We build roller conveyors that move totes zone by zone, and today we buy in the driven roller of each zone.
We want our own 24 V DC motorized conveyor roller, which carries the totes and drives the idlers on both sides by ribbed belts.

1. Volume and cost: 50,000 a year, at a factory cost of no more than 80 euros.
2. Rails: inner faces 399.5 ±0.5 mm apart. One rail has a hexagonal hole, 11.5 to 11.8 mm across flats, for an 11 mm roller hexagon with an M12 x 1 nut. The other has a plain hole for an M8 bolt. The roller must go in between fixed rails.
3. Level with our idlers: 50 mm outside diameter.
4. Belts: nine ISO 9982 PJ grooves, 43 mm across, the outermost centred 9.5 mm from the M8 rail when the rails are at nominal. Belts pull up to 250 N sideways.
5. Load: 300 N anywhere along the tube.
6. Drive: 60 N at the tube's surface all shift at 0.6 m/s or more, and 120 N to start, both ways. All of it may go out through the belts.
7. Supply: the zone controller gives 22 to 28 V, 4 A continuously and 6 A while starting. Its M8 snap-in socket has five pins: supply, ground, direction, fault and analogue speed.
8. Surroundings: 0 to 40 °C, IP54. Tubes are wiped down wet and must not rust.
9. Mass: no more than 2.5 kg, since one fitter holds it in place while bolting it.
10. Cable: a pull of 100 N must not reach the connections inside.
11. Totes charge the tube, and the charge must drain to the rails.

The designer's answer:

**1. What the totes and belts ask**

At the tube's 25 mm radius, 60 N is 1.5 Nm and 120 N is 3.0 Nm. I size the drive for 1.75 and 3.5 Nm. A speed of 0.67 m/s means 256 rpm.

The worst load at the belt end is 300 N down and 250 N sideways, 390 N together. A tote at mid-span bends the tube with 300 × 365 / 4 = 27 Nm, which gives only 12 MPa even in a wall bored down to 1.25 mm. So heat, fits and the 50 mm envelope govern, not the strength of the tube.

**2. A standing cartridge inside a turning tube**

The motor, its electronics and the gears sit in a standing aluminium casing, and the tube turns round them. The cable then needs no slip rings.

- *Gearless motor:* my 50 mm stator gives about 0.07 Nm for the 1.5 Nm duty. At the same cross-section and loading, a direct drive would be about a metre long.
- *Driver outside the roller:* three phases and five sensor wires need eight pins, and the socket has five. The driver goes inside.

The casing is 45 mm outside and 40 mm inside, with 1 mm of air to the 47 mm tube bore. It is 277.5 mm long and weighs about 250 g in 6063. In steel it would weigh about 727 g and take the roller from 2.25 to 2.7 kg, over the limit.

**3. Twenty-four to one inside a 40 mm bore**

The motor turns at about 6,100 rpm. A single planetary stage of 24:1 with a 60-tooth ring would need a sun of 60/23 = 2.6 teeth, so there are two stages:

- 12-tooth sun, three 24-tooth planets: 1 + 60/12 = 6.
- 20-tooth sun, four 20-tooth planets: 1 + 60/20 = 4.

Both run in one 29 mm long ring of module 0.5. The cost aim decides this: one pressed and sintered ring replaces two cut ones. The first carrier, second planets and coupling hub are sintered too.

At the start each second-stage pin carries 3.0 / (4 × 0.010) = 75 N, 5.3 mm from its disc: 63 MPa in a 4 mm dowel. The first planets spin fastest on their pins, at about 0.5 m/s. They are moulded in PEEK, because the reducer may reach 85 °C, too hot for acetal there.

**4. The motor and its sensors**

The stator has six slots, a 20 mm bore and a 50 mm stack. A 19 mm bonded magnet ring leaves a 0.5 mm air gap. The ring is 56 mm long, and its 6 mm overhang switches three Hall sensors, so they need no magnet of their own. The rear end shield carries the sensors, and its lug in the stator's groove sets their angle.

**5. Getting 16 W out**

Losses are estimated at 16 W. Across the air gap that costs 16 × 0.001 / (0.028 × 0.040) = 14 K. From the tube to the room, at an assumed 11.5 W/m²K over 0.056 m², it costs 25 K. In 40 °C air the tube would reach about 65 °C and the casing about 79 °C.

The transistors sit over a pad and an extruded sink, which is bonded to the casing.

Bare metal at 65 °C can burn skin in about a second, so the driver must keep the tube below 60 °C, the usual limit for metal that is touched only briefly. In 40 °C air that allows 16 × 20 / 25 = 12.8 W of losses, with the casing at 60 + 14 × 12.8 / 16 = 71 °C. In cooler air more heat crosses the gap, and the same casing means a cooler tube. A thermistor on the driver board, beside one of the sink's screws, is to follow the casing through screw and shim; neither it nor the cut-back is in the model yet. At 70 °C the driver is to slow the motor; at 71 °C it is to stop it and report a fault. The sink runs somewhat warmer than the casing, so both settings are to be corrected against the tube's measured temperature in the test at 40 °C.

**6. Turning the tube without fighting its bearings**

A rigid hub would locate the tube a second time, against its end bearings. Instead a rubber ring on the output hub is squeezed in a bored seat: 0.65 mm of its 3.9 mm, or 17 %. I estimate a grip of 28 Nm when new and 14 Nm once relaxed, against 3.0 Nm needed. A conductive rubber also drains the tube's charge.

**7. Two different ends**

*Cable end.* The hollow fixed shaft has an 11 mm hexagon with M12 x 1 cut on its corners. The thread trims those corners to a radius of 6.0 mm, while the flats of the largest hole lie at 5.9 mm. The hexagon alone is therefore a poor stop. A serrated nut at 20 Nm clamps with about 8.3 kN, and friction at the shoulder alone holds 8.3 kN × 0.15 × 6.8 mm = 8.5 Nm, against 3.0 Nm at the start. Clamp and tote load together put about 160 MPa in the thread's core.

*Belt end.* The idle shaft slides 3 mm in its bearings. Pushed in, the roller spans 397.5 mm; drawn out, 400.5 mm. Two bearings side by side keep the loose shaft in line until the bolt finds it. Once bolted, 390 N at up to 24 mm is 9.4 Nm, against a clamp of 12.5 kN (M8 at 20 Nm) acting over half the 13 mm flats, 81 Nm.

The belt head and the bearing housing are moulded in PA6-GF30. A turned metal head would work, but nine grooves cut 50,000 times a year do not suit the price. Both plugs are pressed in and the tube's rims rolled over them. A lug in a notch carries the belts' torque.

**8. Water, and a pulled cable**

At each end a turning cap covers a standing disc, in front of sealed bearings. The tube is stainless 304, because boring and rolling would break a coating. A grommet seals the cable in the shaft. A ring crimps its neck on the jacket, and its flange takes the pull on the shaft's end.

**9. Making it at 50,000 a year**

- Tube and casing: sawn from drawn tube, ends turned, rims rolled. They need lead-ins and plain bores.
- Fixed, idle and output shafts: turned from bar, then milled. The motor shaft is turned, and its sun is hobbed and needs a neck for run-out.
- Holders and shields: die cast with draft, bearing seats bored.
- Plugs, seals, spacers, board carrier, first planets, cable guard: injection moulded, with even walls.
- Ring, carrier, second planets, hub: pressed and sintered, with straight walls.
- Drive ring and grommet: compression moulded.
- Heat sink: extruded, sawn, tapped. Pad: die cut. Thrust washer: stamped.
- Driver and sensor boards: etched, placed and soldered.
- Stator: stamped, stacked, needle wound.
- Bought: five 6002 and two 698 bearings, magnet, clips, dowels, spring pins, screws, nuts, shims, wave washer, crimp ring, cable with plug.

**10. Order of assembly**

1. Bolt the fixed shaft into its holder, thread the cable, seat the grommet and crimp its ring.
2. Build the rotor and stator, and close the shields over them.
3. Solder cable and phases to the driver board while its underside is free; screw on the sink, then the carrier.
4. Slide the casing on, insert the ring gear and drive six spring pins.
5. Add washer, planets, carrier and output unit, with grease. Roll the casing's rim, and inject heat-conducting glue through two ports.
6. Fit the hub with its rubber ring, and the clip.
7. Push the tube on from the cable side, so that the rubber enters last.
8. Fit the cable-end housing, bearing, circlip, spacer and seal. Press in the complete belt head and roll both rims.
9. Test under load; add the rail nut and its guard.

**11. Check against the brief**

1. Cost: not costed. Parts and labour must be summed against the 80 euros before release. The shared sintered ring and the moulded belt head serve it.
2. Rails: met for length, with 1.5 mm free at the narrowest rails and 0.5 mm of travel left at the widest, which the roller's own length tolerances must share. Swinging the hexagon into its hole is to be tested, since it depends on the rails' thickness and height. Holding torque rests on the nut being tight.
3. Diameter: met, 50 mm.
4. Belts: met. Nine grooves, 43 mm across, the outermost 9.5 mm from the rail at nominal. 250 N is covered by the 390 N case.
5. Load: met in the tube, 12 MPa against a yield of about 200 MPa, and on the plastic bearing seat, 390 / (32 × 9) = 1.4 MPa at the belt end against some 20 MPa that warm PA6-GF30 bears for long. Barely met in the fixed shaft: the twist from tightening the nut raises the 160 MPa to about 180 MPa, and 303 bar may yield from 190 MPa. A proof strength of at least 350 MPa must therefore be written into the bar's order.
6. Drive: not yet met in 40 °C air, otherwise to be tested. Sized for 70 N at 0.67 m/s and 140 N to start. At 60 N and 0.6 m/s, if losses follow power, 16 × 36 / 47 = 12 W warm the tube by 19 K, to 59 °C in 40 °C air. That is barely under the 60 °C limit set in section 5, and the casing reaches 59 + 14 × 12 / 16 = 70 °C, where the driver is already to slow the motor. So either the losses must fall before release, or the buyer must say whether less pull will do in hotter air. A full shift at 40 °C must then show that the driver does not cut back.
7. Supply: to be tested. About 3 A running and 5 A starting are expected; the plug is rated 4 A, so starts must stay short.
8. IP54 and temperature: to be tested. Rust: met by stainless steel on the tube.
9. Mass: met, 2.25 kg.
10. Cable pull: to be tested.
11. Static: to be tested, since the path runs through greased bearings.

The tube may still be hot to touch after a shift at full load in 40 °C air, close to 60 °C. Before release, the test at 40 °C must also show that the driver's cut-back keeps it below that.

Trade-offs I accept: the rubber loses about half its grip with age. Nothing holds the roller when power is off. The rolled rims mean that a failed roller is exchanged whole.

design.py (build123d, millimetres) builds the pieces and their assembly, and ends with product, the parts list, where each made piece names the folder of its shop programs. Its other words: bodies: what moves as one, the first standing still; joins: how the copies of a body hold; joints: a tree, each at 0 in the pose drawn; after: joints that move first; couples: gears, screws, belts and cables; cables: drawn only; order: each copy with the way it comes from, and how far; show: about six seconds of the product at work; stands: false if it is held, hung or bolted down; mounted: what a wall, door or bench holds; along: threaded on before the wire is fixed; planet: wheels on a carrier; part_of: the larger machine; in_place: wound, tied or threaded where it sits; carries: the load of its use; yearly: how many are made in a year; spec: the ratings, loads, sizes and flows of such a product; harnesses: wires and cables with their ends, holds and runs, cut to length. Part 1 of 2:

FILE: design.py
"""Motorized conveyor roller, 24 V 50 W: a brushless motor, its driver and a 24:1 reducer stand still in the turning tube."""
from math import acos, cos, degrees, pi, radians, sin, tan

from build123d import *


# Tube and end plugs. Round pieces are built about their own z; X_... are places along the roller, from the tube's cable end.
TUBE_D, TUBE_WALL, TUBE_L = 50, 1.5, 355
SEAT_D, PLUG_L, LEAD_L, LEAD_IN = 47.5, 18, 1.5, 0.4  # bored seats, and the lead-in of tube and casing
RIM_L, RIM_IN = 2.5, 0.7  # the tube's rolled rims
NOTCH_W, NOTCH_L, NOTCH_R = 6, 7, 2.5  # a notch in the rim takes the head's lug, against the belts' torque
FLANGE_D, FLANGE_L = 49, 5
HEAD_D, HEAD_L = 43, 32
GROOVES, GROOVE_PITCH, GROOVE_ANGLE, GROOVE_DEPTH, GROOVE_LAND, LAST_GROOVE = 9, 2.34, 40, 2.1, 0.4, 29  # ISO 9982 PJ
SEAL_D, SEAL_L, BARB, BARB_Z, BARB_GROOVE = 32.6, 5, 0.3, 2, 1.6
SPACER_D, STAND_OFF, RIBS = 19, 1, 12
BIG, SMALL = (15, 32, 9, 20.4), (8, 19, 6, 11.5)  # bearings 6002 and 698: bore, outside, width, inner ring
TIGHT, SLIP, SEAT_TIGHT = 0.004, 0.012, 0.02  # bearings on turning and standing shafts, and in aluminium, which grows by as much at 85 C
PLAY, END_PLAY, KEY_PLAY = 0.04, 0.3, 0.1  # glued fits; along the axis; beside lugs and keys
PLUG_TIGHT, SPACER_TIGHT, BEARING_TIGHT = 0.2, 0.2, 0.15  # press fits in plastics

# Shafts, from cold-drawn bar
AXLE_D, OUTPUT_D, COLLAR_D = BIG[0] - SLIP, BIG[0] + TIGHT, 19
THREAD_D, THREAD_PITCH, STUB_AF, STUB_L = 12, 1, 11, 15  # 11 mm roller hexagon, threaded M12 x 1
INNER_AF, INNER_HEX_L, INNER_D, INNER_PITCH = 14.4, 6, 14, 1.5  # the stub in the holder: a hexagon, then a full thread
CABLE_D, CABLE_BORE, GROMMET_D, GROMMET_L, GROMMET_SEAT, GROMMET_FLANGE = 4.8, 6, 8, 11, 11.5, 2  # bore and grommet
GROMMET_NECK_D, GROMMET_NECK_L, CABLE_RING = 7, 4, (7.6, 6.4, 3.5)  # a ring crimps the neck on the jacket, against a pull of 100 N
NUT_AF, NUT_L, INNER_NUT_AF, INNER_NUT_L = 18, 6, 21, 7  # low nuts M12 x 1 and M14 x 1.5, tightened to 20 and 25 Nm
CLIP_D, CLIP_W = 14.3, 1.1  # DIN 471 groove
IDLE_AF, IDLE_FLATS, IDLE_COLLAR = 13, 6.5, 3  # flats for an ordinary spanner
IDLE_OUT, IDLE_FLOAT = 4.5, 3  # drawn pushed in; it slides out of its bearings to meet the rail, and takes up the tube's growth
IDLE_THREAD, IDLE_CORE, IDLE_TAP_L, IDLE_DRILL_L = 8, 6.8, 15, 20  # M8 for the rail's bolt
IDLE_CLIP, IDLE_BACK, HEAD_RECESS = 2 * BIG[2], -IDLE_FLOAT - IDLE_COLLAR, SEAL_L + IDLE_FLOAT
IDLE_L = IDLE_CLIP + HEAD_RECESS + IDLE_OUT

# Cartridge
CASING_D, CASING_BORE = 45, 40  # spreads the 16 W of losses along the tube, across 1 mm of air
ROLL_T, ROLL_IN, ROLL_START, ROLL_OVER = 1, 1.5, 4, 0.8  # its thinned rim is rolled over the output holder, and clamps the stack
FIT_D, GRIP_D, GRIP_L = CASING_BORE - PLAY, 39.4, 5  # die castings: their fit in the casing, and the band that the lathe grips
ROLL_CHAMFER = ROLL_IN - (CASING_BORE - GRIP_D) / 2
LIP, LIP_BORE = 2, 28  # the shoulder behind a 6002
HOLDER_AF, HOLDER_HUB, HOLDER_L, KEY_L = INNER_AF + KEY_PLAY, 9, 12, 3
PIN_D, PIN_L, PIN_FLOOR, PIN_ANGLES = 3, 5, 17.5, (90, 210, 330)
BOARD_L, BOARD_W, BOARD_T, BOARD_DROP, BOARD_START = 106, 33, 1.6, 4, 17
CARRIER_L, CARRIER_R, CARRIER_WALL = 130, CASING_BORE / 2 - 0.15, 2
BOARD_HOLES = [(x, y) for x in (4, BOARD_L - 4) for y in (-12.5, 12.5)]
SINK_L, SINK_W, SINK_R, SINK_MID, SINK_SCREWS = 50, 22, CASING_BORE / 2 - 0.2, 73, (-20, 20)
SINK_TAP = {"d": 2.5, "depth": 9, "tap": 3, "tap_depth": 7}
PAD_T, PAD_CORNER, PAD_NOTCH = 1.25, 1, 6.6
SHIM_D, SHIM_T = 6, 1  # the sink's screws clamp through two shims, which leave the pad squeezed by a fifth
CABLE_PADS, PHASE_PADS, HALL_SOCKET = (14, 0), (SINK_MID, 13.6), (92, -9.8)

# Motor: six slots, four poles
STATOR_L, STATOR_BORE, STEP_D, STEP_L = 50, 20, 38, 3
SLOTS, TOOTH_W, SLOT_IN, SLOT_OUT, SLOT_MOUTH, NEEDLE_LANE, COIL_END = 6, 3.5, 11.3, 17.5, 2.4, 2, 4
SHIELD_L, BOSS_D, REAR_FLOOR, FRONT_FLOOR, WAVE_T = 19, 23, 2, 7, 1
SHIELD_HOLE, SKIRT_BORE, REAR_BOSS, FRONT_BOSS = 15, 36.2, REAR_FLOOR + WAVE_T + SMALL[2], FRONT_FLOOR + SMALL[2]
SHIELD_RIM, LUG_W, LUG_L = SHIELD_L + STEP_L - 0.5, 4, 3  # each shield's lug lies in the stator's groove, which times the Hall sensors
REBATE_R, REBATE_L = 17.6, 1.5  # half of its back is rebated, and keys it to the board carrier or the ring gear
WINDOW_R, WINDOW_L, WINDOW_W, HALL_WINDOW, PHASE_WINDOW = 14.4, 8.4, 4.5, 150, 30  # the sensors' plug passes through
HALL_Z, HALL_T, HALL_SCREWS = 9.5, 1, [(0, 13.5), (0, -13.5)]
HALL_D, HALL_BORE, HALL_NOTCH = 34, 12, 11  # the board's flat lets the phase leads by
HALL_TAP = {"d": 1.6, "depth": 6.5, "tap": 2, "tap_depth": 5}
MAGNET_D, MAGNET_BORE, MAGNET_L, OVERHANG = 19, 14, 56, 6

# Reducer: 6:1, then 4:1, in one ring, greased for life
MODULE, SHIFT, BACKLASH = 0.5, 0.3, 0.03
RING_Z, SUN1_Z, PLANET1_Z, SUN2_Z, PLANET2_Z = 60, 12, 24, 20, 20
PLANETS1, PLANETS2, FACE1, FACE2, FLOAT = 3, 4, 6, 10, 0.2
ORBIT1, ORBIT2 = MODULE * (SUN1_Z + PLANET1_Z) / 2, MODULE * (SUN2_Z + PLANET2_Z) / 2
RING_L, RING_NOTCH, RING_TIP_D, DISC_D, DISC1, DISC2 = 29, 7, 29.1, 27.5, 4.5, 6
THRUST_D, THRUST_BORE, THRUST_T, PLANET_SHIM = RING_TIP_D - 0.3, 8.5, 0.5, (8, 4.1, 0.2)
GATE_R, GATE_SUNK = 3.7, 0.5  # a groove keeps the first planet's gate under its running face
TAIL_D, TAIL_L, E_CLIP_D, E_CLIP_T = 12, 4, 9, 1.1  # DIN 6799 groove
DOWEL_D, DOWEL_HONED, DOWEL_REAMED, PLANET1_BORE, PLANET2_BORE = 4.01, 3.99, 3.99, 4.22, 4.05  # ISO 8734 dowels are 4 m6
HUB_D, HUB_L, HUB_RIM, HUB_WALL, HUB_WEB, HUB_BOSS, HUB_AF = 41, 24, 20, 2.5, 4, 20, 13
DRIVE_AF, DRIVE_RING_D, DRIVE_RING_LEAD = HUB_AF - 0.06, 48.8, 3

X_SHOULDER = -SEAL_L - STAND_OFF
X_TIP = X_SHOULDER - STUB_L
X_HOLDER = 22
X_THREAD = X_HOLDER + INNER_HEX_L
X_INNER_TIP = X_HOLDER + HOLDER_HUB + INNER_NUT_L + 2
X_CARRIER = X_HOLDER + HOLDER_L
X_BOARD = X_CARRIER + BOARD_START
X_MOTOR = X_CARRIER + CARRIER_L - REBATE_L
X_ROTOR = X_MOTOR + REAR_FLOOR + WAVE_T
X_STATOR = X_MOTOR + SHIELD_L
X_RING = X_STATOR + STATOR_L + SHIELD_L
X_FRONT_BEARING = X_RING - FRONT_FLOOR - SMALL[2]
X_DISC1 = X_RING + THRUST_T + FACE1 + 2 * FLOAT
X_DISC2 = X_DISC1 + DISC1 + FACE2 + 2 * FLOAT
X_OUTPUT = X_RING + RING_L
X_HUB = X_OUTPUT + 2 * BIG[2]
X_CASING_END = X_HUB + LIP  # the output bearings are clamped between their holder's lip and the ring gear
X_E_CLIP = X_HUB + HUB_L + END_PLAY
SEAT_DEPTHS = (PLUG_L + 1, TUBE_L - (X_HUB + HUB_L - HUB_RIM) + 1)  # the head's seat goes on under the drive ring
X_IDLE = TUBE_L + HEAD_L - HEAD_RECESS - 2 * BIG[2]
X_PINS = (X_HOLDER + 8, X_OUTPUT - RING_NOTCH / 2)
GLUE_PORTS = [(X_BOARD + SINK_MID, 270), (X_STATOR + STATOR_L / 2, 0)]  # under the sink and over the stator's groove: place, angle
CASING_HOLES = [(x - X_HOLDER, a) for x, a in [(x, a) for x in X_PINS for a in PIN_ANGLES] + GLUE_PORTS]
HOLDER_HOLES = CASING_HOLES[:len(PIN_ANGLES)]
CASING_L = X_CASING_END - X_HOLDER
ROTOR_L = X_RING + THRUST_T + FACE1 - X_ROTOR
AXIS_Z = TUBE_D / 2

GUARD_L, GUARD_D, GUARD_WALL, GUARD_SIDE, GUARD_FLANGE, GUARD_END, GUARD_COLLAR, NUT_Z = 45, 21, 2, 8, 34, 30, 25, 2
GUARD_RIB_W, GUARD_RIB_H = 1.6, 1.8
POCKET_AF, POCKET_L, NUT_BARB, NUT_BARB_W, NUT_BARB_H = NUT_AF + 0.2, NUT_L + 0.2, 5.2, 2.6, 0.25  # the rail's nut is shipped in the guard
GUARD_AT, GUARD_YAW, GUARD_DROOP, GUARD_ROLL = (-29, -0.5, 24.2), 12, 12.5, -75
PLUG_D, PLUG_BODY, PLUG_AT, PLUG_YAW = 9.5, 27, (142, 87, 4.75), -19
CABLE_WAY = [(99, 105, 3), (26, 118, 2.6), (-43, 101, 3), (-69, 80, 6), (-83, 52, 11), (-84, 27, 15), (-74, 11, 19), (-60, 2, 21), (-42, -1.4, 23)]


def section(*points):
    """Half section of a round piece, from (radius, z) corners."""
    with BuildSketch(Plane.XZ) as half:
        with BuildLine():
            Polyline(*points, close=True)
        make_face()
    return half.sketch


def polar(radius, angle):
    return radius * cos(radians(angle)), radius * sin(radians(angle))


def gear(teeth, shift, backlash=BACKLASH, tip=None, root=None):
    """Outline of a 20 degree involute gear, with a tooth on +x."""
    pitch, angle = MODULE * teeth / 2, radians(20)
    base, tip, root = pitch * cos(angle), tip or pitch + MODULE * (1 + shift), root or pitch - MODULE * (1.25 - shift)
    half = (MODULE * (pi / 2 + 2 * shift * tan(angle)) - backlash) / (2 * pitch) + tan(angle) - angle
    start = max(base, root)
    flank = [(r, degrees(half - tan(acos(base / r)) + acos(base / r))) for r in (start, (start + tip) / 2, tip)]
    foot, top, step = flank[0][1], flank[-1][1], 360 / teeth
    with BuildSketch() as outline:
        with BuildLine():
            for mid in (k * step for k in range(teeth)):
                for side in (-1, 1):
                    ThreePointArc(*[polar(r, mid + side * a) for r, a in flank])
                    if root < base:
                        Line(polar(root, mid + side * foot), polar(base, mid + side * foot))
                Line(polar(tip, mid - top), polar(tip, mid + top))
                Line(polar(root, mid + foot), polar(root, mid + step - foot))
        make_face()
    return outline.sketch


def sleeve(outside, bore, length):
    with BuildPart() as piece:
        with BuildSketch():
            Circle(outside / 2)
            Circle(bore / 2, mode=Mode.SUBTRACT)
        extrude(amount=length)
    return piece.part


def tapped_hole(d, depth, tap, tap_depth):
    return d / 2, tap / 2, tap_depth, depth


def radial_holes(places):
    """Drillings for the casing's spring pins and glue, each at a height and an angle."""
    with BuildPart() as drilling:
        revolve(section((0, PIN_FLOOR - 0.3 * PIN_D), (PIN_D / 2, PIN_FLOOR), (PIN_D / 2, CASING_D), (0, CASING_D)))
    return [Pos(0, 0, z) * Rot(0, 0, a) * Rot(0, 90, 0) * drilling.part for z, a in places]


def plug_outside():
    """Corners of an end plug from its lead-in, over the groove for the tube's rim at z = 0, to its flange."""
    r = (SEAT_D + PLUG_TIGHT) / 2
    return [(r - 0.7, -PLUG_L), (r, 2 - PLUG_L), (r, -RIM_L), (r - RIM_IN, 0), (FLANGE_D / 2, 0), (FLANGE_D / 2 - 0.4, FLANGE_L)]


def plug_inside(face, recess, bearings):
    """Corners of an end plug from its face, through the seal's recess, to the floor of the bearing seat."""
    r, seat, z = SEAL_D / 2, (BIG[1] - BEARING_TIGHT) / 2, face - recess
    return [(r, face), (r, z), (seat, z - 0.6), (seat, z - bearings * BIG[2])]


def barb_groove(face):
    """Diameter and edges of the groove that an end seal snaps into"""
    ledge = face - SEAL_L + BARB_Z + 0.15
    return SEAL_D + 2 * BARB + 0.1, ledge - BARB_GROOVE, ledge


def barb_room(face):
    d, start, _ = barb_groove(face)
    return Pos(0, 0, start) * sleeve(d, SEAL_D - 1, BARB_GROOVE)


def circles(piece, radius, z):
    return [e for e in piece.edges().filter_by(GeomType.CIRCLE) if abs(e.radius - radius) < 0.01 and abs(e.arc_center.Z - z) < 0.01]


def tube_seat(depth, rolled=0):
    """Corners of a bored end of the tube, from its lead-in to the raw bore."""
    seat = SEAT_D / 2
    return [(seat + LEAD_IN - rolled, 0), (seat - rolled * (1 - LEAD_L / RIM_L), LEAD_L), (seat, RIM_L), (seat, depth), (TUBE_D / 2 - TUBE_WALL, depth + 1)]


def make_tube(closed=True):
    r, rolled = TUBE_D / 2, RIM_IN if closed else 0
    cable_end, head_end = [[(r, RIM_L), (r - rolled, 0), *tube_seat(depth, rolled)] for depth in SEAT_DEPTHS]
    with BuildPart() as tube:
        revolve(section(*cable_end, *[(radius, TUBE_L - z) for radius, z in reversed(head_end)]))
        with BuildSketch(Plane.ZX):
            with Locations((TUBE_L, 0)):
                RectangleRounded(2 * NOTCH_L, NOTCH_W, NOTCH_R)
        extrude(amount=TUBE_D, mode=Mode.SUBTRACT)
    return tube.part


def make_bearing_housing():
    floor = -BIG[2]
    face_groove = [(21.7, FLANGE_L), (21.5, 1.5), (19.9, 1.5), (19.7, FLANGE_L)]  # keeps the wall even
    cored_back = [(LIP_BORE / 2, floor), (LIP_BORE / 2 + 0.1, floor - LIP), (18.3, floor - LIP), (18.5, -1.5), (20.7, -1.5), (21.1, -PLUG_L)]
    with BuildPart() as housing:
        revolve(section(*plug_outside(), *face_groove, *plug_inside(FLANGE_L, SEAL_L, 1), *cored_back))
        fillet(circles(housing, FLANGE_D / 2 - 0.4, FLANGE_L), 1.5)
        add(barb_room(FLANGE_L), mode=Mode.SUBTRACT)
        with BuildSketch(Plane.XY.offset(-1.5)):
            with PolarLocations(19.7, RIBS):
                Rectangle(4.4, 1.6)
        extrude(amount=floor + 0.5, taper=1)
    return housing.part


def make_poly_v_head():
    r, floor = HEAD_D / 2, X_IDLE - TUBE_L
    mouth = (GROOVE_PITCH - GROOVE_LAND) / 2
    root = mouth - GROOVE_DEPTH * tan(radians(GROOVE_ANGLE / 2))
    cored_back = [(LIP_BORE / 2, floor), (LIP_BORE / 2 + 0.1, floor - LIP), (18.4, floor - LIP), (18.6, 3), (20.7, 1), (21.1, -PLUG_L)]
    with BuildPart() as head:
        revolve(section(*plug_outside(), (r, FLANGE_L), (r, HEAD_L), *plug_inside(HEAD_L, HEAD_RECESS, 2), *cored_back))
        fillet(circles(head, FLANGE_D / 2 - 0.4, FLANGE_L), 1.5)
        fillet(circles(head, r, FLANGE_L) + circles(head, r, HEAD_L), 0.8)
        for z in (LAST_GROOVE - k * GROOVE_PITCH for k in range(GROOVES)):
            revolve(section((r, z - mouth), (r, z + mouth), (r - GROOVE_DEPTH, z + root), (r - GROOVE_DEPTH, z - root)), mode=Mode.SUBTRACT)
            fillet(circles(head, r - GROOVE_DEPTH, z - root) + circles(head, r - GROOVE_DEPTH, z + root), 0.25)
        add(barb_room(HEAD_L), mode=Mode.SUBTRACT)
        with BuildSketch(Plane.ZX.offset(SEAT_D / 2 - 1.5)):  # the lug for the tube's notch
            Rectangle(NOTCH_L - NOTCH_R, NOTCH_W - KEY_PLAY, align=(Align.MAX, Align.CENTER))
        extrude(amount=(FLANGE_D - SEAT_D) / 2 + 1.5)
    return head.part


def make_end_seal():
    r, hole, web = SEAL_D / 2, SPACER_D / 2 + 0.3, SEAL_L - 1.8
    with BuildPart() as seal:
        revolve(section((r - 2.2, 0), (r - 0.3, 0), (r + BARB, BARB_Z - 0.4), (r + BARB, BARB_Z), (r, BARB_Z), (r - 0.05, SEAL_L),
                        (hole, SEAL_L), (hole + 0.05, web), (r - 2.3, web)))
    return seal.part


def make_spacer():
    bore, top = (AXLE_D - SPACER_TIGHT) / 2, SEAL_L + STAND_OFF - CLIP_W - 0.2
    with BuildPart() as spacer:  # its disc stands behind the turning end seal and makes a labyrinth with it
        revolve(section((bore + 0.3, 0), (SEAL_D / 2 - 2.7, 0), (SEAL_D / 2 - 2.8, 1.6), (SPACER_D / 2, 1.6), (SPACER_D / 2 - 0.1, top), (bore, top), (bore, 0.6)))
    return spacer.part


def fixed_shaft_outline():
    r, axle, collar, inner = THREAD_D / 2, AXLE_D / 2, COLLAR_D / 2, INNER_D / 2
    return [(r - 0.8, X_TIP), (r, X_TIP + 0.8), (r, X_SHOULDER), (axle - 0.1, X_SHOULDER), (axle, X_SHOULDER + 0.4), (axle, BIG[2]),
            (collar, BIG[2]), (collar, X_THREAD), (inner, X_THREAD), (inner, X_INNER_TIP - 1), (inner - 1, X_INNER_TIP)]


def make_fixed_shaft():
    bore, seat, floor = CABLE_BORE / 2, GROMMET_D / 2, X_INNER_TIP - GROMMET_SEAT
    with BuildPart() as shaft:
        revolve(section(*fixed_shaft_outline(), (seat, X_INNER_TIP), (seat, floor), (bore, floor), (bore, X_TIP + 0.6), (bore + 0.6, X_TIP)))
        add(Pos(0, 0, -CLIP_W) * sleeve(COLLAR_D, CLIP_D, CLIP_W), mode=Mode.SUBTRACT)
        for af, shoulder, tip in ((STUB_AF, X_SHOULDER, X_TIP), (INNER_AF, X_HOLDER, X_THREAD)):
            with BuildSketch(Plane.XY.offset(shoulder)):
                Circle(COLLAR_D)
                RegularPolygon(af / 2, 6, major_radius=False, mode=Mode.SUBTRACT)
            extrude(amount=tip - shoulder, mode=Mode.SUBTRACT)
    return shaft.part


def idle_shaft_outline():
    axle, collar = AXLE_D / 2, COLLAR_D / 2
    return [(collar, IDLE_BACK), (collar, -IDLE_FLOAT), (axle, -IDLE_FLOAT), (axle, IDLE_L - 0.6), (axle - 0.3, IDLE_L)]


def make_idle_shaft():
    r, core, tapped, drilled = IDLE_THREAD / 2, IDLE_CORE / 2, IDLE_L - IDLE_TAP_L, IDLE_L - IDLE_DRILL_L
    with BuildPart() as shaft:
        revolve(section((0, IDLE_BACK), *idle_shaft_outline(), (r + 0.3, IDLE_L), (r, IDLE_L - 0.3), (r, tapped),
                        (core, tapped), (core, drilled), (0, drilled - core * tan(radians(20)))))
        add(Pos(0, 0, IDLE_CLIP) * sleeve(COLLAR_D, CLIP_D, CLIP_W), mode=Mode.SUBTRACT)
        with BuildSketch(Plane.XY.offset(IDLE_L)):
            Circle(COLLAR_D / 2)
            Rectangle(2 * COLLAR_D, IDLE_AF, mode=Mode.SUBTRACT)
        extrude(amount=-IDLE_FLATS, mode=Mode.SUBTRACT)
    return shaft.part


def make_grommet():
    r, bore, neck, top = GROMMET_D / 2 + 0.25, CABLE_D / 2 - 0.1, GROMMET_NECK_D / 2, GROMMET_FLANGE + GROMMET_NECK_L
    with BuildPart() as grommet:
        revolve(section((bore, -GROMMET_L), (r - 0.5, -GROMMET_L), (r, 1 - GROMMET_L), (r, 0), (5, 0), (5, GROMMET_FLANGE),
                        (neck, GROMMET_FLANGE), (neck, top), (bore, top)))
    return grommet.part


def make_casing(closed=True):
    r, bore, rim, bend = CASING_D / 2, CASING_BORE / 2, CASING_BORE / 2 + ROLL_T, CASING_L - ROLL_IN
    straight = [(rim, CASING_L + ROLL_OVER), (bore, CASING_L + ROLL_OVER)]
    rolled = [(rim, bend + 0.4 * ROLL_T), (bore - ROLL_IN + 0.7 * ROLL_T, CASING_L + 0.7 * ROLL_T), (bore - ROLL_IN, CASING_L), (bore, bend)]
    with BuildPart() as casing:
        revolve(section((bore, LEAD_L), (bore + LEAD_IN, 0), (r, 0), (r, CASING_L - ROLL_START), (rim, CASING_L - ROLL_START),
                        *(rolled if closed else straight)))
        add(radial_holes(CASING_HOLES), mode=Mode.SUBTRACT)
    return casing.part


def cup_outside(top):
    return [(GRIP_D / 2, 0), (GRIP_D / 2, GRIP_L), (FIT_D / 2, GRIP_L + 0.8), (FIT_D / 2, top)]


def holder_key():
    """What is left out of the shaft holder's rim, so that the board carrier cannot turn."""
    return Pos(0, -CASING_D / 2 + KEY_PLAY, HOLDER_L + KEY_L) * Box(2 * CASING_D, CASING_D, 2 * KEY_L, mode=Mode.PRIVATE)


def make_shaft_holder():
    top = HOLDER_L + KEY_L
    with BuildPart() as holder:
        revolve(section((0, 0), *cup_outside(top), (16, top), (15.4, 3.5), (11.2, 3.5), (10.8, HOLDER_HUB), (0, HOLDER_HUB)))
        fillet(circles(holder, 15.4, 3.5) + circles(holder, 11.2, 3.5), 1)
        with BuildSketch():
            RegularPolygon(HOLDER_AF / 2, 6, major_radius=False)
        extrude(amount=HOLDER_HUB, mode=Mode.SUBTRACT)
        add([holder_key(), *radial_holes(HOLDER_HOLES)], mode=Mode.SUBTRACT)
    return holder.part


def make_board_carrier():
    """A trough along x, below the roller's axis."""
    r, wall = CARRIER_R, CARRIER_WALL
    bosses = [(BOARD_START + x, y) for x, y in BOARD_HOLES]
    with BuildPart() as carrier:
        add(Plane.YZ * sleeve(2 * r, 2 * (r - wall), CARRIER_L))
        with BuildSketch(Plane.XY.offset(-BOARD_DROP)):
            with Locations(bosses):
                Circle(2.4)
        extrude(amount=-r, taper=-1)
        with BuildSketch(Plane.YZ):
            Circle(r)
        extrude(amount=CARRIER_L, mode=Mode.INTERSECT)
        with BuildSketch():
            with Locations((CARRIER_L / 2, 0)):
                Rectangle(CARRIER_L, TUBE_D)
        extrude(amount=-AXIS_Z, taper=1, mode=Mode.INTERSECT)
        with BuildSketch(Plane.XY.offset(-BOARD_DROP)):
            with Locations(bosses):
                Circle(1.85 / 2)
        extrude(amount=-8.5, taper=0.6, mode=Mode.SUBTRACT)
        add(carrier_window(), mode=Mode.SUBTRACT)
    return carrier.part


def carrier_window():
    with BuildPart() as window:
        with BuildSketch(Plane.XY.offset(-CASING_BORE / 2)):
            with Locations((BOARD_START + SINK_MID, 0)):
                RectangleRounded(SINK_L + 1.2, SINK_W + 1.2, 1)
        extrude(amount=8, taper=1)
    return window.part


def make_driver_board():
    with BuildPart() as board:
        with BuildSketch():
            Rectangle(BOARD_L, BOARD_W, align=(Align.MIN, Align.CENTER))
            with Locations(BOARD_HOLES):
                Circle(2.7 / 2, mode=Mode.SUBTRACT)
            with Locations([(SINK_MID + x, 0) for x in SINK_SCREWS]):
                Circle(3.2 / 2, mode=Mode.SUBTRACT)
        extrude(amount=BOARD_T)
    return board.part


def sink_profile():
    top, wall = -BOARD_DROP - SHIM_T, 3
    with BuildSketch() as profile:
        Circle(SINK_R)
        Circle(SINK_R - wall, mode=Mode.SUBTRACT)
        with Locations((0, top)):
            Rectangle(SINK_W, FIT_D, align=(Align.CENTER, Align.MAX), mode=Mode.INTERSECT)
            Rectangle(SINK_W, wall, align=(Align.CENTER, Align.MAX))
            Rectangle(2 * wall, 13, align=(Align.CENTER, Align.MAX))
        fillet([v for v in profile.vertices() if abs(abs(v.X) - wall) < 0.01], 1.5)
        fillet([v for v in profile.vertices() if abs(abs(v.X) - SINK_W / 2) < 0.01], 0.5)
    return profile.sketch


def make_heat_sink():
    with BuildPart() as sink:
        extrude(sink_profile(), amount=SINK_L / 2, both=True)
        with Locations([Pos(0, -BOARD_DROP - SHIM_T, z) * Rot(-90, 0, 0) for z in SINK_SCREWS]):
            CounterBoreHole(*tapped_hole(**SINK_TAP))
    return sink.part


def pad_outline():
    """Corners of the thermal pad, with a notch at each end for a shim."""
    end, side, notch, floor = SINK_L / 2, SINK_W / 2, PAD_NOTCH / 2, SINK_SCREWS[1] - PAD_NOTCH / 2
    half = [(end, -side), (end, -notch), (floor, -notch), (floor, notch), (end, notch), (end, side)]
    return half + [(-x, -y) for x, y in half]


def make_thermal_pad():
    with BuildPart() as pad:
        with BuildSketch() as plan:
            Polygon(*pad_outline(), align=None)
            fillet(plan.vertices(), PAD_CORNER)
        extrude(amount=PAD_T)
    return pad.part


def make_stator(stock=0):
    with BuildPart() as stator:
        with BuildSketch():
            Circle(SLOT_IN)
            with PolarLocations(STATOR_BORE / 2, SLOTS, 180 / SLOTS):
                Rectangle(4, SLOT_MOUTH, mode=Mode.SUBTRACT)
            with PolarLocations((SLOT_IN + SLOT_OUT) / 2, SLOTS):
                Rectangle(SLOT_OUT - SLOT_IN + 1, TOOTH_W)
            Circle(STATOR_BORE / 2, mode=Mode.SUBTRACT)
        extrude(amount=STATOR_L)
        add(sleeve(STEP_D - PLAY + stock, 2 * SLOT_OUT, STATOR_L))
        add(Pos(0, 0, STEP_L) * sleeve(FIT_D + stock, 2 * SLOT_OUT, STATOR_L - 2 * STEP_L))
        with BuildSketch():
            with Locations((STEP_D / 2 - 0.2, 0)):
                Rectangle(LUG_W, LUG_W + 2 * KEY_PLAY, align=(Align.MIN, Align.CENTER))
        extrude(amount=STATOR_L, mode=Mode.SUBTRACT)
    return stator.part


def make_winding():
    """Six tooth coils, and behind them the ring of their links and star point."""
    inside, outside = SLOT_IN + 0.15, SLOT_OUT - 0.15
    with BuildPart() as winding:
        add(Pos(0, 0, -COIL_END) * sleeve(2 * outside, 2 * inside, STATOR_L + 2 * COIL_END))
        fillet(winding.edges(), 1)
        with BuildSketch(Plane.XY.offset(-COIL_END)):
            with PolarLocations(inside, SLOTS, 180 / SLOTS):
                Rectangle(SLOT_OUT, NEEDLE_LANE)
        extrude(amount=STATOR_L + 2 * COIL_END, mode=Mode.SUBTRACT)
        with BuildSketch():
            with PolarLocations(inside, SLOTS):
                Rectangle(SLOT_OUT, TOOTH_W)
        extrude(amount=STATOR_L, mode=Mode.SUBTRACT)
        add(Pos(0, 0, -COIL_END - 1) * sleeve(2 * WINDOW_R + 1, 2 * WINDOW_R - 3, 1))
    return winding.part


def beside_lug(side):
    """What is left out of a shield's rim, round its lug on +x or -x."""
    with BuildPart() as room:
        with BuildSketch(Plane.XY.offset(SHIELD_RIM)):
            Circle(CASING_D)
            with Locations((side * STEP_D / 2, 0)):
                Rectangle(2 * LUG_W, LUG_W, mode=Mode.SUBTRACT)
        extrude(amount=2 * LUG_L)
    return room.part


def rebate():
    with BuildPart() as room:
        revolve(section((REBATE_R - 0.15, -1), (CASING_D, -1), (CASING_D, REBATE_L), (REBATE_R, REBATE_L)))
        split(bisect_by=Plane.ZX.offset(KEY_PLAY), keep=Keep.BOTTOM)
    return room.part


def shield(floor, boss_top, side):
    """A motor end shield: skirt with a recess for the stator's step, and a bearing boss."""
    hole, boss, web, top = SHIELD_HOLE / 2, BOSS_D / 2, 3, SHIELD_RIM + LUG_L
    with BuildPart() as cup:
        revolve(section((hole, 0), *cup_outside(top), (STEP_D / 2, top), (STEP_D / 2, SHIELD_L), (SKIRT_BORE / 2, SHIELD_L), (17.4, web),
                        (boss + 0.2, web), (boss - 0.3, boss_top), (SMALL[1] / 2, boss_top), (SMALL[1] / 2, floor), (hole, floor)))
        fillet(circles(cup, 17.4, web) + circles(cup, boss + 0.2, web), 0.8)
        add([beside_lug(side), rebate()], mode=Mode.SUBTRACT)
    return cup.part


def make_front_shield():
    return shield(FRONT_FLOOR, FRONT_BOSS, -1)


def shield_windows():
    with BuildPart() as windows:
        with BuildSketch(Plane.XY.offset(-1)):
            for a in (HALL_WINDOW, PHASE_WINDOW):
                with Locations(polar(WINDOW_R, a)):
                    RectangleRounded(WINDOW_L, WINDOW_W, 0.6, rotation=a + 90)
        extrude(amount=5, taper=-3)
    return windows.part


def make_rear_shield(tapped=True):
    with BuildPart() as cup:
        add(shield(REAR_FLOOR, REAR_BOSS, 1))
        with BuildSketch(Plane.XY.offset(HALL_Z)):
            with PolarLocations(15, 2, 90):
                RectangleRounded(7.6, 4.6, 1)  # pads for the Hall board
        extrude(amount=2 - HALL_Z, taper=-3)
        add(shield_windows(), mode=Mode.SUBTRACT)
        if tapped:
            with Locations([(x, y, HALL_Z) for x, y in HALL_SCREWS]):
                CounterBoreHole(*tapped_hole(**HALL_TAP))
    return cup.part


def make_hall_board():
    with BuildPart() as board:
        with BuildSketch():
            Circle(HALL_D / 2)
            Circle(HALL_BORE / 2, mode=Mode.SUBTRACT)
            with PolarLocations(HALL_NOTCH + HALL_D / 2, 1, PHASE_WINDOW):
                Rectangle(HALL_D, HALL_D, mode=Mode.SUBTRACT)
            with Locations(HALL_SCREWS):
                Circle(2.2 / 2, mode=Mode.SUBTRACT)
        extrude(amount=HALL_T)
    return board.part


def rotor_steps():
    """Diameter and far end of: rear journal, shoulder, magnet seat, its collar, shoulder, front journal, the hob's run-out, first sun."""
    magnet, front = X_STATOR - OVERHANG - X_ROTOR, X_FRONT_BEARING - X_ROTOR
    return [(SMALL[0] - PLAY / 2, SMALL[2]), (10, magnet), (MAGNET_BORE - PLAY, magnet + MAGNET_L), (15.6, magnet + MAGNET_L + 2), (10, front),
            (SMALL[0] + TIGHT, front + SMALL[2]), (5, ROTOR_L - FACE1), (MODULE * (SUN1_Z + 2 + 2 * SHIFT), ROTOR_L)]


def make_rotor_shaft():
    start = 0
    with BuildPart() as shaft:
        for d, end in rotor_steps()[:-1]:
            with BuildSketch(Plane.XY.offset(start)):
                Circle(d / 2)
            extrude(amount=end - start)
            start = end
        chamfer(shaft.edges().sort_by(Axis.Z)[0], LEAD_IN)
        extrude(Pos(0, 0, start) * gear(SUN1_Z, SHIFT), amount=ROTOR_L - start)
    return shaft.part


def ring_gaps():
    return Rot(0, 0, 180 / RING_Z) * gear(RING_Z, -SHIFT, -2 * BACKLASH, tip=MODULE * (RING_Z / 2 + 1.25 - SHIFT), root=RING_TIP_D / 2)


def ring_notches():
    """The spring pins stand in notches at the ring's unloaded end, and so find it at any depth."""
    with BuildSketch() as notches:
        with PolarLocations(PIN_FLOOR + PIN_L / 2, len(PIN_ANGLES), PIN_ANGLES[0]):
            RectangleRounded(PIN_L + 0.6, PIN_D, 0.3)
    return notches.sketch


def ring_lugs():
    """Two lugs that stand in the ends of the front shield's rebate."""
    with BuildPart() as lugs:
        with BuildSketch():
            with GridLocations(REBATE_R + FIT_D / 2 - 0.4, 0, 2, 1):
                with Locations((0, -1.5)):
                    Rectangle(1.8, 3)
        extrude(amount=END_PLAY - REBATE_L, taper=5)
    return lugs.part


def make_ring_gear():
    with BuildPart() as ring:
        with BuildSketch():
            Circle(FIT_D / 2)
            add(ring_gaps(), mode=Mode.SUBTRACT)
        extrude(amount=RING_L)
        extrude(Pos(0, 0, RING_L) * ring_notches(), amount=-RING_NOTCH, mode=Mode.SUBTRACT)
        add(ring_lugs())
    return ring.part


def make_thrust_washer():
    return sleeve(THRUST_D, THRUST_BORE, THRUST_T)


def planet_outline(teeth, backlash):
    return Rot(0, 0, 180 / teeth) * gear(teeth, -SHIFT, backlash)


def planet(teeth, face, bore, backlash):
    with BuildPart() as wheel:
        with BuildSketch():
            add(planet_outline(teeth, backlash))
            Circle(bore / 2, mode=Mode.SUBTRACT)
        extrude(amount=face)
    return wheel.part


def make_first_planet():
    with BuildPart() as wheel:
        add(planet(PLANET1_Z, FACE1, PLANET1_BORE, 2 * BACKLASH))
        revolve(section((GATE_R - 1, FACE1), (GATE_R - 0.8, FACE1 - GATE_SUNK), (GATE_R + 0.8, FACE1 - GATE_SUNK), (GATE_R + 1, FACE1)), mode=Mode.SUBTRACT)
    return wheel.part


def make_second_planet():
    return planet(PLANET2_Z, FACE2, PLANET2_BORE, BACKLASH)


def make_first_carrier():
    with BuildPart() as carrier:
        with BuildSketch():
            Circle(DISC_D / 2)
            with PolarLocations(ORBIT1, PLANETS1):
                Circle(DOWEL_HONED / 2, mode=Mode.SUBTRACT)
        extrude(amount=DISC1)
        extrude(Pos(0, 0, DISC1) * gear(SUN2_Z, SHIFT), amount=FACE2 + FLOAT)
    return carrier.part


def output_shaft_outline():
    axle, bearings, clip = OUTPUT_D / 2, X_OUTPUT - X_DISC2, X_E_CLIP - X_DISC2
    return [(DISC_D / 2, 0), (DISC_D / 2, DISC2), (COLLAR_D / 2 - 1, DISC2), (COLLAR_D / 2 - 1, bearings), (axle, bearings), (axle, clip - 0.6),
            (axle - 0.3, clip), (TAIL_D / 2, clip), (TAIL_D / 2, clip + TAIL_L - 0.5), (TAIL_D / 2 - 0.5, clip + TAIL_L)]


def make_output_shaft():
    hub, clip = X_HUB - X_DISC2, X_E_CLIP - X_DISC2
    with BuildPart() as shaft:
        revolve(section((0, 0), *output_shaft_outline(), (0, clip + TAIL_L)))
        add(Pos(0, 0, clip) * sleeve(COLLAR_D, E_CLIP_D, E_CLIP_T + 0.05), mode=Mode.SUBTRACT)
        with BuildSketch(Plane.XY.offset(hub)):
            Circle(COLLAR_D / 2)
            RegularPolygon(DRIVE_AF / 2, 6, major_radius=False, mode=Mode.SUBTRACT)
        extrude(amount=clip - hub, mode=Mode.SUBTRACT)
        with BuildSketch():
            with PolarLocations(ORBIT2, PLANETS2):
                Circle(DOWEL_REAMED / 2)
        extrude(amount=X_OUTPUT - X_DISC2, mode=Mode.SUBTRACT)
    return shaft.part


def output_seat():
    seat, top = (BIG[1] - SEAT_TIGHT) / 2, LIP + 2 * BIG[2]
    return [(seat + 0.3, top), (seat, top - 0.6), (seat, LIP), (LIP_BORE / 2, LIP), (LIP_BORE / 2, 0)]


def make_output_holder():
    with BuildPart() as holder:
        revolve(section(*cup_outside(LIP + 2 * BIG[2]), *output_seat()))
        chamfer(circles(holder, GRIP_D / 2, 0), ROLL_CHAMFER)
    return holder.part


def make_coupling_hub():
    with BuildPart() as hub:
        revolve(section((0, 0), (HUB_D / 2, 0), (HUB_D / 2, HUB_RIM), (HUB_D / 2 - HUB_WALL, HUB_RIM), (HUB_D / 2 - HUB_WALL, HUB_WEB),
                        (HUB_BOSS / 2, HUB_WEB), (HUB_BOSS / 2, HUB_L), (0, HUB_L)))
        with BuildSketch():
            RegularPolygon(HUB_AF / 2, 6, major_radius=False)
        extrude(amount=HUB_L, mode=Mode.SUBTRACT)
    return hub.part


def make_drive_ring():
    r = DRIVE_RING_D / 2  # as moulded; the bored seat squeezes it by a sixth, for about 28 Nm when new and 14 when relaxed
    with BuildPart() as ring:
        revolve(section((HUB_D / 2, 1), (r - 1, 1), (r, DRIVE_RING_LEAD), (r, HUB_RIM - DRIVE_RING_LEAD),
                        (r - 1, HUB_RIM - 1), (HUB_D / 2, HUB_RIM - 1)))
    return ring.part


def guard_room():
    """The guard's cable channel and nut pocket, open toward +y."""
    r, flat, length, up = GUARD_D / 2 - GUARD_WALL, NUT_AF / 2, GUARD_L - 3, Plane.ZX
    with BuildPart() as room:
        revolve(section((0, -1), (r, -1), (r, length - 0.4), (0, length)))
        split(bisect_by=up, keep=Keep.BOTTOM)
        with BuildSketch(Plane.XY.offset(NUT_Z)):
            RegularPolygon(POCKET_AF / 2, 6, major_radius=False, rotation=30)
        extrude(amount=POCKET_L)
        with BuildSketch(up):
            with Locations((-1, 0)):
                Rectangle(length + 1, 2 * r, align=(Align.MIN, Align.CENTER))
        extrude(amount=GUARD_FLANGE, taper=-1)
        with BuildSketch(up.offset(-POCKET_AF / 2 * tan(radians(30)))):
            with Locations((NUT_Z, 0)):
                Rectangle(POCKET_L, POCKET_AF, align=(Align.MIN, Align.CENTER))
        extrude(amount=GUARD_FLANGE, taper=-1)
        with BuildSketch(Plane.XY.offset(NUT_Z + NUT_L / 2)):  # two barbs, ramped both ways, snap over the nut
            Polygon((flat, NUT_BARB), (flat + 0.4, NUT_BARB), (flat + 0.4, GUARD_SIDE),
                    (flat - NUT_BARB_H, NUT_BARB + 0.9), (flat - NUT_BARB_H, NUT_BARB + 0.5), align=None)
            mirror(about=Plane.YZ)
        extrude(amount=NUT_BARB_W / 2, both=True, mode=Mode.SUBTRACT)
    return room.part


def guard_windows():
    """Openings under the barbs, through which the mould forms them"""
    with BuildPart() as windows:
        with BuildSketch(Plane.ZX.offset(NUT_BARB)):
            with Locations((NUT_Z + NUT_L / 2, 0)), GridLocations(0, NUT_AF + 4, 1, 2):
                Rectangle(NUT_BARB_W + 0.2, 5)
        extrude(amount=-GUARD_FLANGE / 2, taper=-1)
    return windows.part


def make_cable_guard():
    r, collar, end = GUARD_D / 2, GUARD_COLLAR / 2, NUT_Z + POCKET_L + GUARD_WALL
    with BuildPart() as guard:
        revolve(section((0, 0), (GUARD_FLANGE / 2, 0.6), (GUARD_FLANGE / 2, 2.6), (collar, 2.8), (collar, end - 0.1), (r, end),
                        (r, GUARD_L - 4), (GUARD_END / 2, GUARD_L - 3.8), (GUARD_END / 2, GUARD_L - 0.6), (0, GUARD_L)))
        fillet(circles(guard, GUARD_END / 2, GUARD_L - 0.6), 1.5)
        for half, top in ((r, GUARD_L - 2), (collar, end - 0.1)):
            with BuildSketch(Plane.ZX):
                with Locations((2, 0)):
                    Rectangle(top - 2, 2 * half, align=(Align.MIN, Align.CENTER))
            extrude(amount=GUARD_SIDE, taper=1)
        with BuildSketch(Plane.XY.offset(end - 1)):  # a rib along each side
            SlotOverall(GUARD_D + 2 * GUARD_RIB_H, GUARD_RIB_W)
        extrude(amount=GUARD_L - end - 2)
        add([guard_room(), guard_windows()], mode=Mode.SUBTRACT)
    return guard.part


# Bought parts
def make_plug():
    r = PLUG_D / 2
    with BuildPart() as plug:  # M8 snap-in, five pins
        revolve(section((0, 0), (3.2, 0), (3.6, 3), (r - 0.4, 4), (r, 13), (r, PLUG_BODY - 6), (r - 0.6, PLUG_BODY - 5.5), (r, PLUG_BODY - 5),
                        (r, PLUG_BODY - 3), (3.5, PLUG_BODY - 2.5), (3.5, PLUG_BODY), (2.8, PLUG_BODY), (2.8, PLUG_BODY - 6), (0, PLUG_BODY - 6)))
        with BuildSketch(Plane.XY.offset(PLUG_BODY - 6)):
            with PolarLocations(1.7, 5):
                Circle(0.5)
        extrude(amount=5)
    return plug.part


def make_bearing(bore, outside, width, inner):
    def row(r):
        return [(r, 0), (r, 0.25 * width), (r - 0.8, 0.4 * width), (r - 0.8, 0.6 * width), (r, 0.75 * width), (r, width)]
    return [revolve(section(*row(r), (d / 2, width), (d / 2, 0))) for r, d in ((inner / 2, bore), (inner / 2 + 0.05, outside))]


def make_nut(thread, af, length):
    r = af / 2
    with BuildPart() as nut:
        revolve(section((thread / 2, 0), (r, 0), (r + 2, 1.5), (r + 2, length - 1.5), (r, length), (thread / 2, length)))
        with BuildSketch():
            RegularPolygon(r, 6, major_radius=False)
        extrude(amount=length, mode=Mode.INTERSECT)
    return nut.part


def make_rail_nut():
    with BuildPart() as nut:
        add(make_nut(THREAD_D, NUT_AF, NUT_L))
        with BuildSketch():  # serrations that bite the rail
            with PolarLocations(NUT_AF / 2, 18):
                Rectangle(4, 1.6)
        extrude(amount=0.3, mode=Mode.SUBTRACT)
    return nut.part


def make_circlip():
    with BuildPart() as clip:
        with BuildSketch():
            with Locations((-0.4, 0)):
                Circle(CLIP_D / 2 + 1.8)
            with Locations((9, 0)):
                RectangleRounded(3.6, 7.6, 1.2)
            with Locations((9.2, -2.2), (9.2, 2.2)):
                Circle(0.85, mode=Mode.SUBTRACT)
            Circle(CLIP_D / 2, mode=Mode.SUBTRACT)
            Rectangle(CLIP_D, 1.2, align=(Align.MIN, Align.CENTER), mode=Mode.SUBTRACT)
        extrude(amount=1)
    return clip.part


def make_e_clip():
    with BuildPart() as clip:
        with BuildSketch():
            Circle(18.5 / 2)
            Circle(E_CLIP_D / 2, mode=Mode.SUBTRACT)
            Rectangle(10, 7.6, align=(Align.MIN, Align.CENTER), mode=Mode.SUBTRACT)
        extrude(amount=E_CLIP_T)
    return clip.part


def make_dowel(length):
    with BuildPart() as dowel:
        Cylinder(DOWEL_D / 2, length, align=(Align.CENTER, Align.CENTER, Align.MIN))
        chamfer(dowel.edges().filter_by(GeomType.CIRCLE), 0.4)
    return dowel.part


def make_screw(d, length, head_d, head_h):
    with BuildPart() as screw:
        revolve(section((0, -length), (d / 2, -length), (d / 2, 0), (head_d / 2, 0), (head_d / 2, head_h), (0, head_h)))
        fillet(circles(screw, head_d / 2, head_h), head_h / 2)
        with BuildSketch(Plane.XY.offset(head_h)):
            Rectangle(d, d / 5)
            Rectangle(d / 5, d)
        extrude(amount=-head_h / 2, mode=Mode.SUBTRACT)
    return screw.part


def at(x, y=0, z=0):
    """A place in the roller, with the piece's z toward the head."""
    return Pos(x, y, AXIS_Z + z) * Plane.YZ.location


def back(x):
    """The same, with the piece's z toward the cable."""
    return at(x) * Rot(0, 180, 0)

TURNED = Rot(0, 0, -135)
BOARD = Pos(X_BOARD, 0, AXIS_Z - BOARD_DROP)
GUARD = Pos(GUARD_AT) * Rot(0, 0, GUARD_YAW) * Rot(0, -GUARD_DROOP, 0) * Plane.YZ.location * Rot(0, 180, 0) * Rot(0, 0, -GUARD_ROLL)
PLUG = Pos(PLUG_AT) * Rot(0, 0, PLUG_YAW) * Plane.YZ.location
STAGE1 = [polar(ORBIT1, 360 * k / PLANETS1) for k in range(PLANETS1)]
STAGE2 = [polar(ORBIT2, 360 * k / PLANETS2) for k in range(PLANETS2)]

if __name__ == "__main__":
    big_inner, big_outer = make_bearing(*BIG)
    small_inner, small_outer = make_bearing(*SMALL)
    seal, spacer, circlip = make_end_seal(), make_spacer(), make_circlip()
    planet1, planet2, dowel1, dowel2 = make_first_planet(), make_second_planet(), make_dowel(10), make_dowel(16)
    planet_shim, spring_pin = sleeve(*PLANET_SHIM), sleeve(PIN_D, PIN_D - 1, PIN_L)
    board_screw, sink_screw, hall_screw = make_screw(2.2, 9.5, 4.2, 1.8), make_screw(3, 8, 5.6, 2.4), make_screw(2, 5, 4, 1.6)
    ends = [back(0), at(X_IDLE + IDLE_CLIP)]
    big_seats = [at(x) for x in (0, X_OUTPUT, X_OUTPUT + BIG[2], X_IDLE, X_IDLE + BIG[2])]
    small_seats = [at(X_ROTOR), at(X_FRONT_BEARING)]
    assembly = Compound(children=[
        at(0) * make_fixed_shaft(),  # Fixed shaft-1
        at(0) * TURNED * make_tube(),  # Tube-1
        back(0) * make_bearing_housing(),  # Bearing housing-1
        at(TUBE_L) * TURNED * make_poly_v_head(),  # Poly-V head-1
        at(X_IDLE) * make_idle_shaft(),  # Idle shaft-1
        *[place * seal for place in (back(0), at(TUBE_L + HEAD_L - SEAL_L))],  # End seal
        *[place * Pos(0, 0, CLIP_W) * spacer for place in ends],  # Spacer
        *[place * circlip for place in ends],  # Circlip
        *[place * big_inner for place in big_seats],  # Bearing inner ring
        *[place * big_outer for place in big_seats],  # Bearing outer ring
        at(X_HOLDER) * make_shaft_holder(),  # Shaft holder-1
        at(X_HOLDER + HOLDER_HUB) * make_nut(INNER_D, INNER_NUT_AF, INNER_NUT_L),  # Nut-1
        at(X_INNER_TIP) * make_grommet(),  # Grommet-1
        at(X_INNER_TIP + GROMMET_FLANGE) * sleeve(*CABLE_RING),  # Cable ring-1
        at(X_HOLDER) * make_casing(),  # Casing-1
        *[at(x) * Rot(0, 0, a) * Rot(0, 90, 0) * Pos(0, 0, PIN_FLOOR) * spring_pin for x in X_PINS for a in PIN_ANGLES],  # Spring pin
        Pos(X_CARRIER, 0, AXIS_Z) * make_board_carrier(),  # Board carrier-1
        BOARD * make_driver_board(),  # Driver board-1
        *[BOARD * Pos(x, y, BOARD_T) * board_screw for x, y in BOARD_HOLES],  # Board screw
        at(X_BOARD + SINK_MID) * make_heat_sink(),  # Heat sink-1
        BOARD * Pos(SINK_MID, 0, -PAD_T) * make_thermal_pad(),  # Thermal pad-1
        *[BOARD * Pos(SINK_MID + x, 0, -SHIM_T) * sleeve(SHIM_D, 3.1, SHIM_T) for x in SINK_SCREWS],  # Shim
        *[BOARD * Pos(SINK_MID + x, 0, BOARD_T) * sink_screw for x in SINK_SCREWS],  # Sink screw
        at(X_MOTOR) * make_rear_shield(),  # Rear shield-1
        at(X_MOTOR + HALL_Z) * make_hall_board(),  # Hall board-1
        *[at(X_MOTOR + HALL_Z + HALL_T, y, z) * hall_screw for y, z in HALL_SCREWS],  # Hall screw
        at(X_MOTOR + REAR_FLOOR) * sleeve(18.5, 15, WAVE_T),  # Wave washer-1
        at(X_STATOR) * make_stator(),  # Stator-1
        at(X_STATOR) * make_winding(),  # Winding-1
        at(X_ROTOR) * make_rotor_shaft(),  # Rotor shaft-1
        at(X_STATOR - OVERHANG) * sleeve(MAGNET_D, MAGNET_BORE, MAGNET_L),  # Magnet ring-1
        *[place * small_inner for place in small_seats],  # Motor bearing inner ring
        *[place * small_outer for place in small_seats],  # Motor bearing outer ring
        back(X_RING) * make_front_shield(),  # Front shield-1
        at(X_RING) * make_ring_gear(),  # Ring gear-1
        at(X_RING) * make_thrust_washer(),  # Thrust washer-1
        *[at(X_RING + THRUST_T + FLOAT, y, z) * planet1 for y, z in STAGE1],  # First planet
        *[at(X_DISC1 - FACE1 + END_PLAY, y, z) * dowel1 for y, z in STAGE1],  # First dowel
        at(X_DISC1) * make_first_carrier(),  # First carrier-1
        *[at(X_DISC1 + DISC1 + FLOAT / 2, y, z) * planet2 for y, z in STAGE2],  # Second planet
        *[at(X_DISC2 - PLANET_SHIM[2], y, z) * planet_shim for y, z in STAGE2],  # Planet shim
        *[at(X_DISC2 - FACE2 + END_PLAY, y, z) * dowel2 for y, z in STAGE2],  # Second dowel
        at(X_DISC2) * make_output_shaft(),  # Output shaft-1
        back(X_CASING_END) * make_output_holder(),  # Output holder-1
        back(X_HUB + HUB_L) * make_coupling_hub(),  # Coupling hub-1
        back(X_HUB + HUB_L) * make_drive_ring(),  # Drive ring-1
        at(X_E_CLIP) * make_e_clip(),  # E-clip-1
        GUARD * make_cable_guard(),  # Cable guard-1
        GUARD * Pos(0, 0, NUT_Z) * Rot(0, 0, 30) * make_rail_nut(),  # Rail nut-1
        PLUG * make_plug(),  # Plug-1
    ])


def copies(name, *numbers):
    return [f"{name}-{n}" for n in numbers]


def point(x, y=0, z=0):
    return [x, y, AXIS_Z + z]


def hinge(name, on, x, y=0, z=0):
    return {"name": name, "type": "hinge", "on": on, "moves": name, "at": point(x, y, z), "axis": HEADWARD}


def put(names, way=None, travel=30):
    return {"put": [names] if isinstance(names, str) else names, **({"from": way, "travel": travel} if way else {})}


def bearing(n, kind="Bearing"):
    return [f"{kind} inner ring-{n}", f"{kind} outer ring-{n}"]


HEADWARD, CABLEWARD, UP, DOWN = [1, 0, 0], [-1, 0, 0], [0, 0, 1], [0, 0, -1]
MADE = {
    "Tube": ("stainless steel 304", "stainless steel"),
    "Bearing housing": ("PA6-GF30", "black plastic"),
    "Poly-V head": ("PA6-GF30", "black plastic"),
    "End seal": ("PP", "#f2cf0a plastic"),
    "Spacer": ("acetal (POM)", "#f2cf0a plastic"),
    "Fixed shaft": ("stainless steel 303", "stainless steel"),
    "Idle shaft": ("stainless steel 303", "stainless steel"),
    "Grommet": ("rubber NBR", "black rubber"),
    "Shaft holder": ("aluminium A380", "aluminium"),
    "Casing": ("aluminium 6063-T6", "aluminium"),
    "Board carrier": ("PA6-GF30 V0", "black plastic"),
    "Driver board": ("FR4", "green plastic"),
    "Heat sink": ("aluminium 6063-T6", "aluminium"),
    "Thermal pad": ("silicone", "grey rubber"),  # a soft, ceramic-filled grade
    "Rear shield": ("aluminium A380", "aluminium"),
    "Front shield": ("aluminium A380", "aluminium"),
    "Hall board": ("FR4", "green plastic"),
    "Stator": ("electrical steel M270-35A", "steel"),
    "Winding": ("copper winding", "copper"),
    "Rotor shaft": ("case-hardening steel 16MnCr5", "steel"),
    "Ring gear": ("sintered steel", "steel"),
    "Thrust washer": ("spring steel", "steel"),
    "First planet": ("PEEK", "#c8b89a plastic"),  # the reducer reaches 85 C, too hot for acetal on these pins
    "First carrier": ("sintered steel", "steel"),
    "Second planet": ("sintered steel", "steel"),
    "Output shaft": ("steel C45", "steel"),
    "Output holder": ("aluminium A380", "aluminium"),
    "Coupling hub": ("sintered steel", "steel"),
    "Drive ring": ("rubber NBR", "black rubber"),  # a conductive grade, which drains the tube's static
    "Cable guard": ("PP", "white plastic"),
}
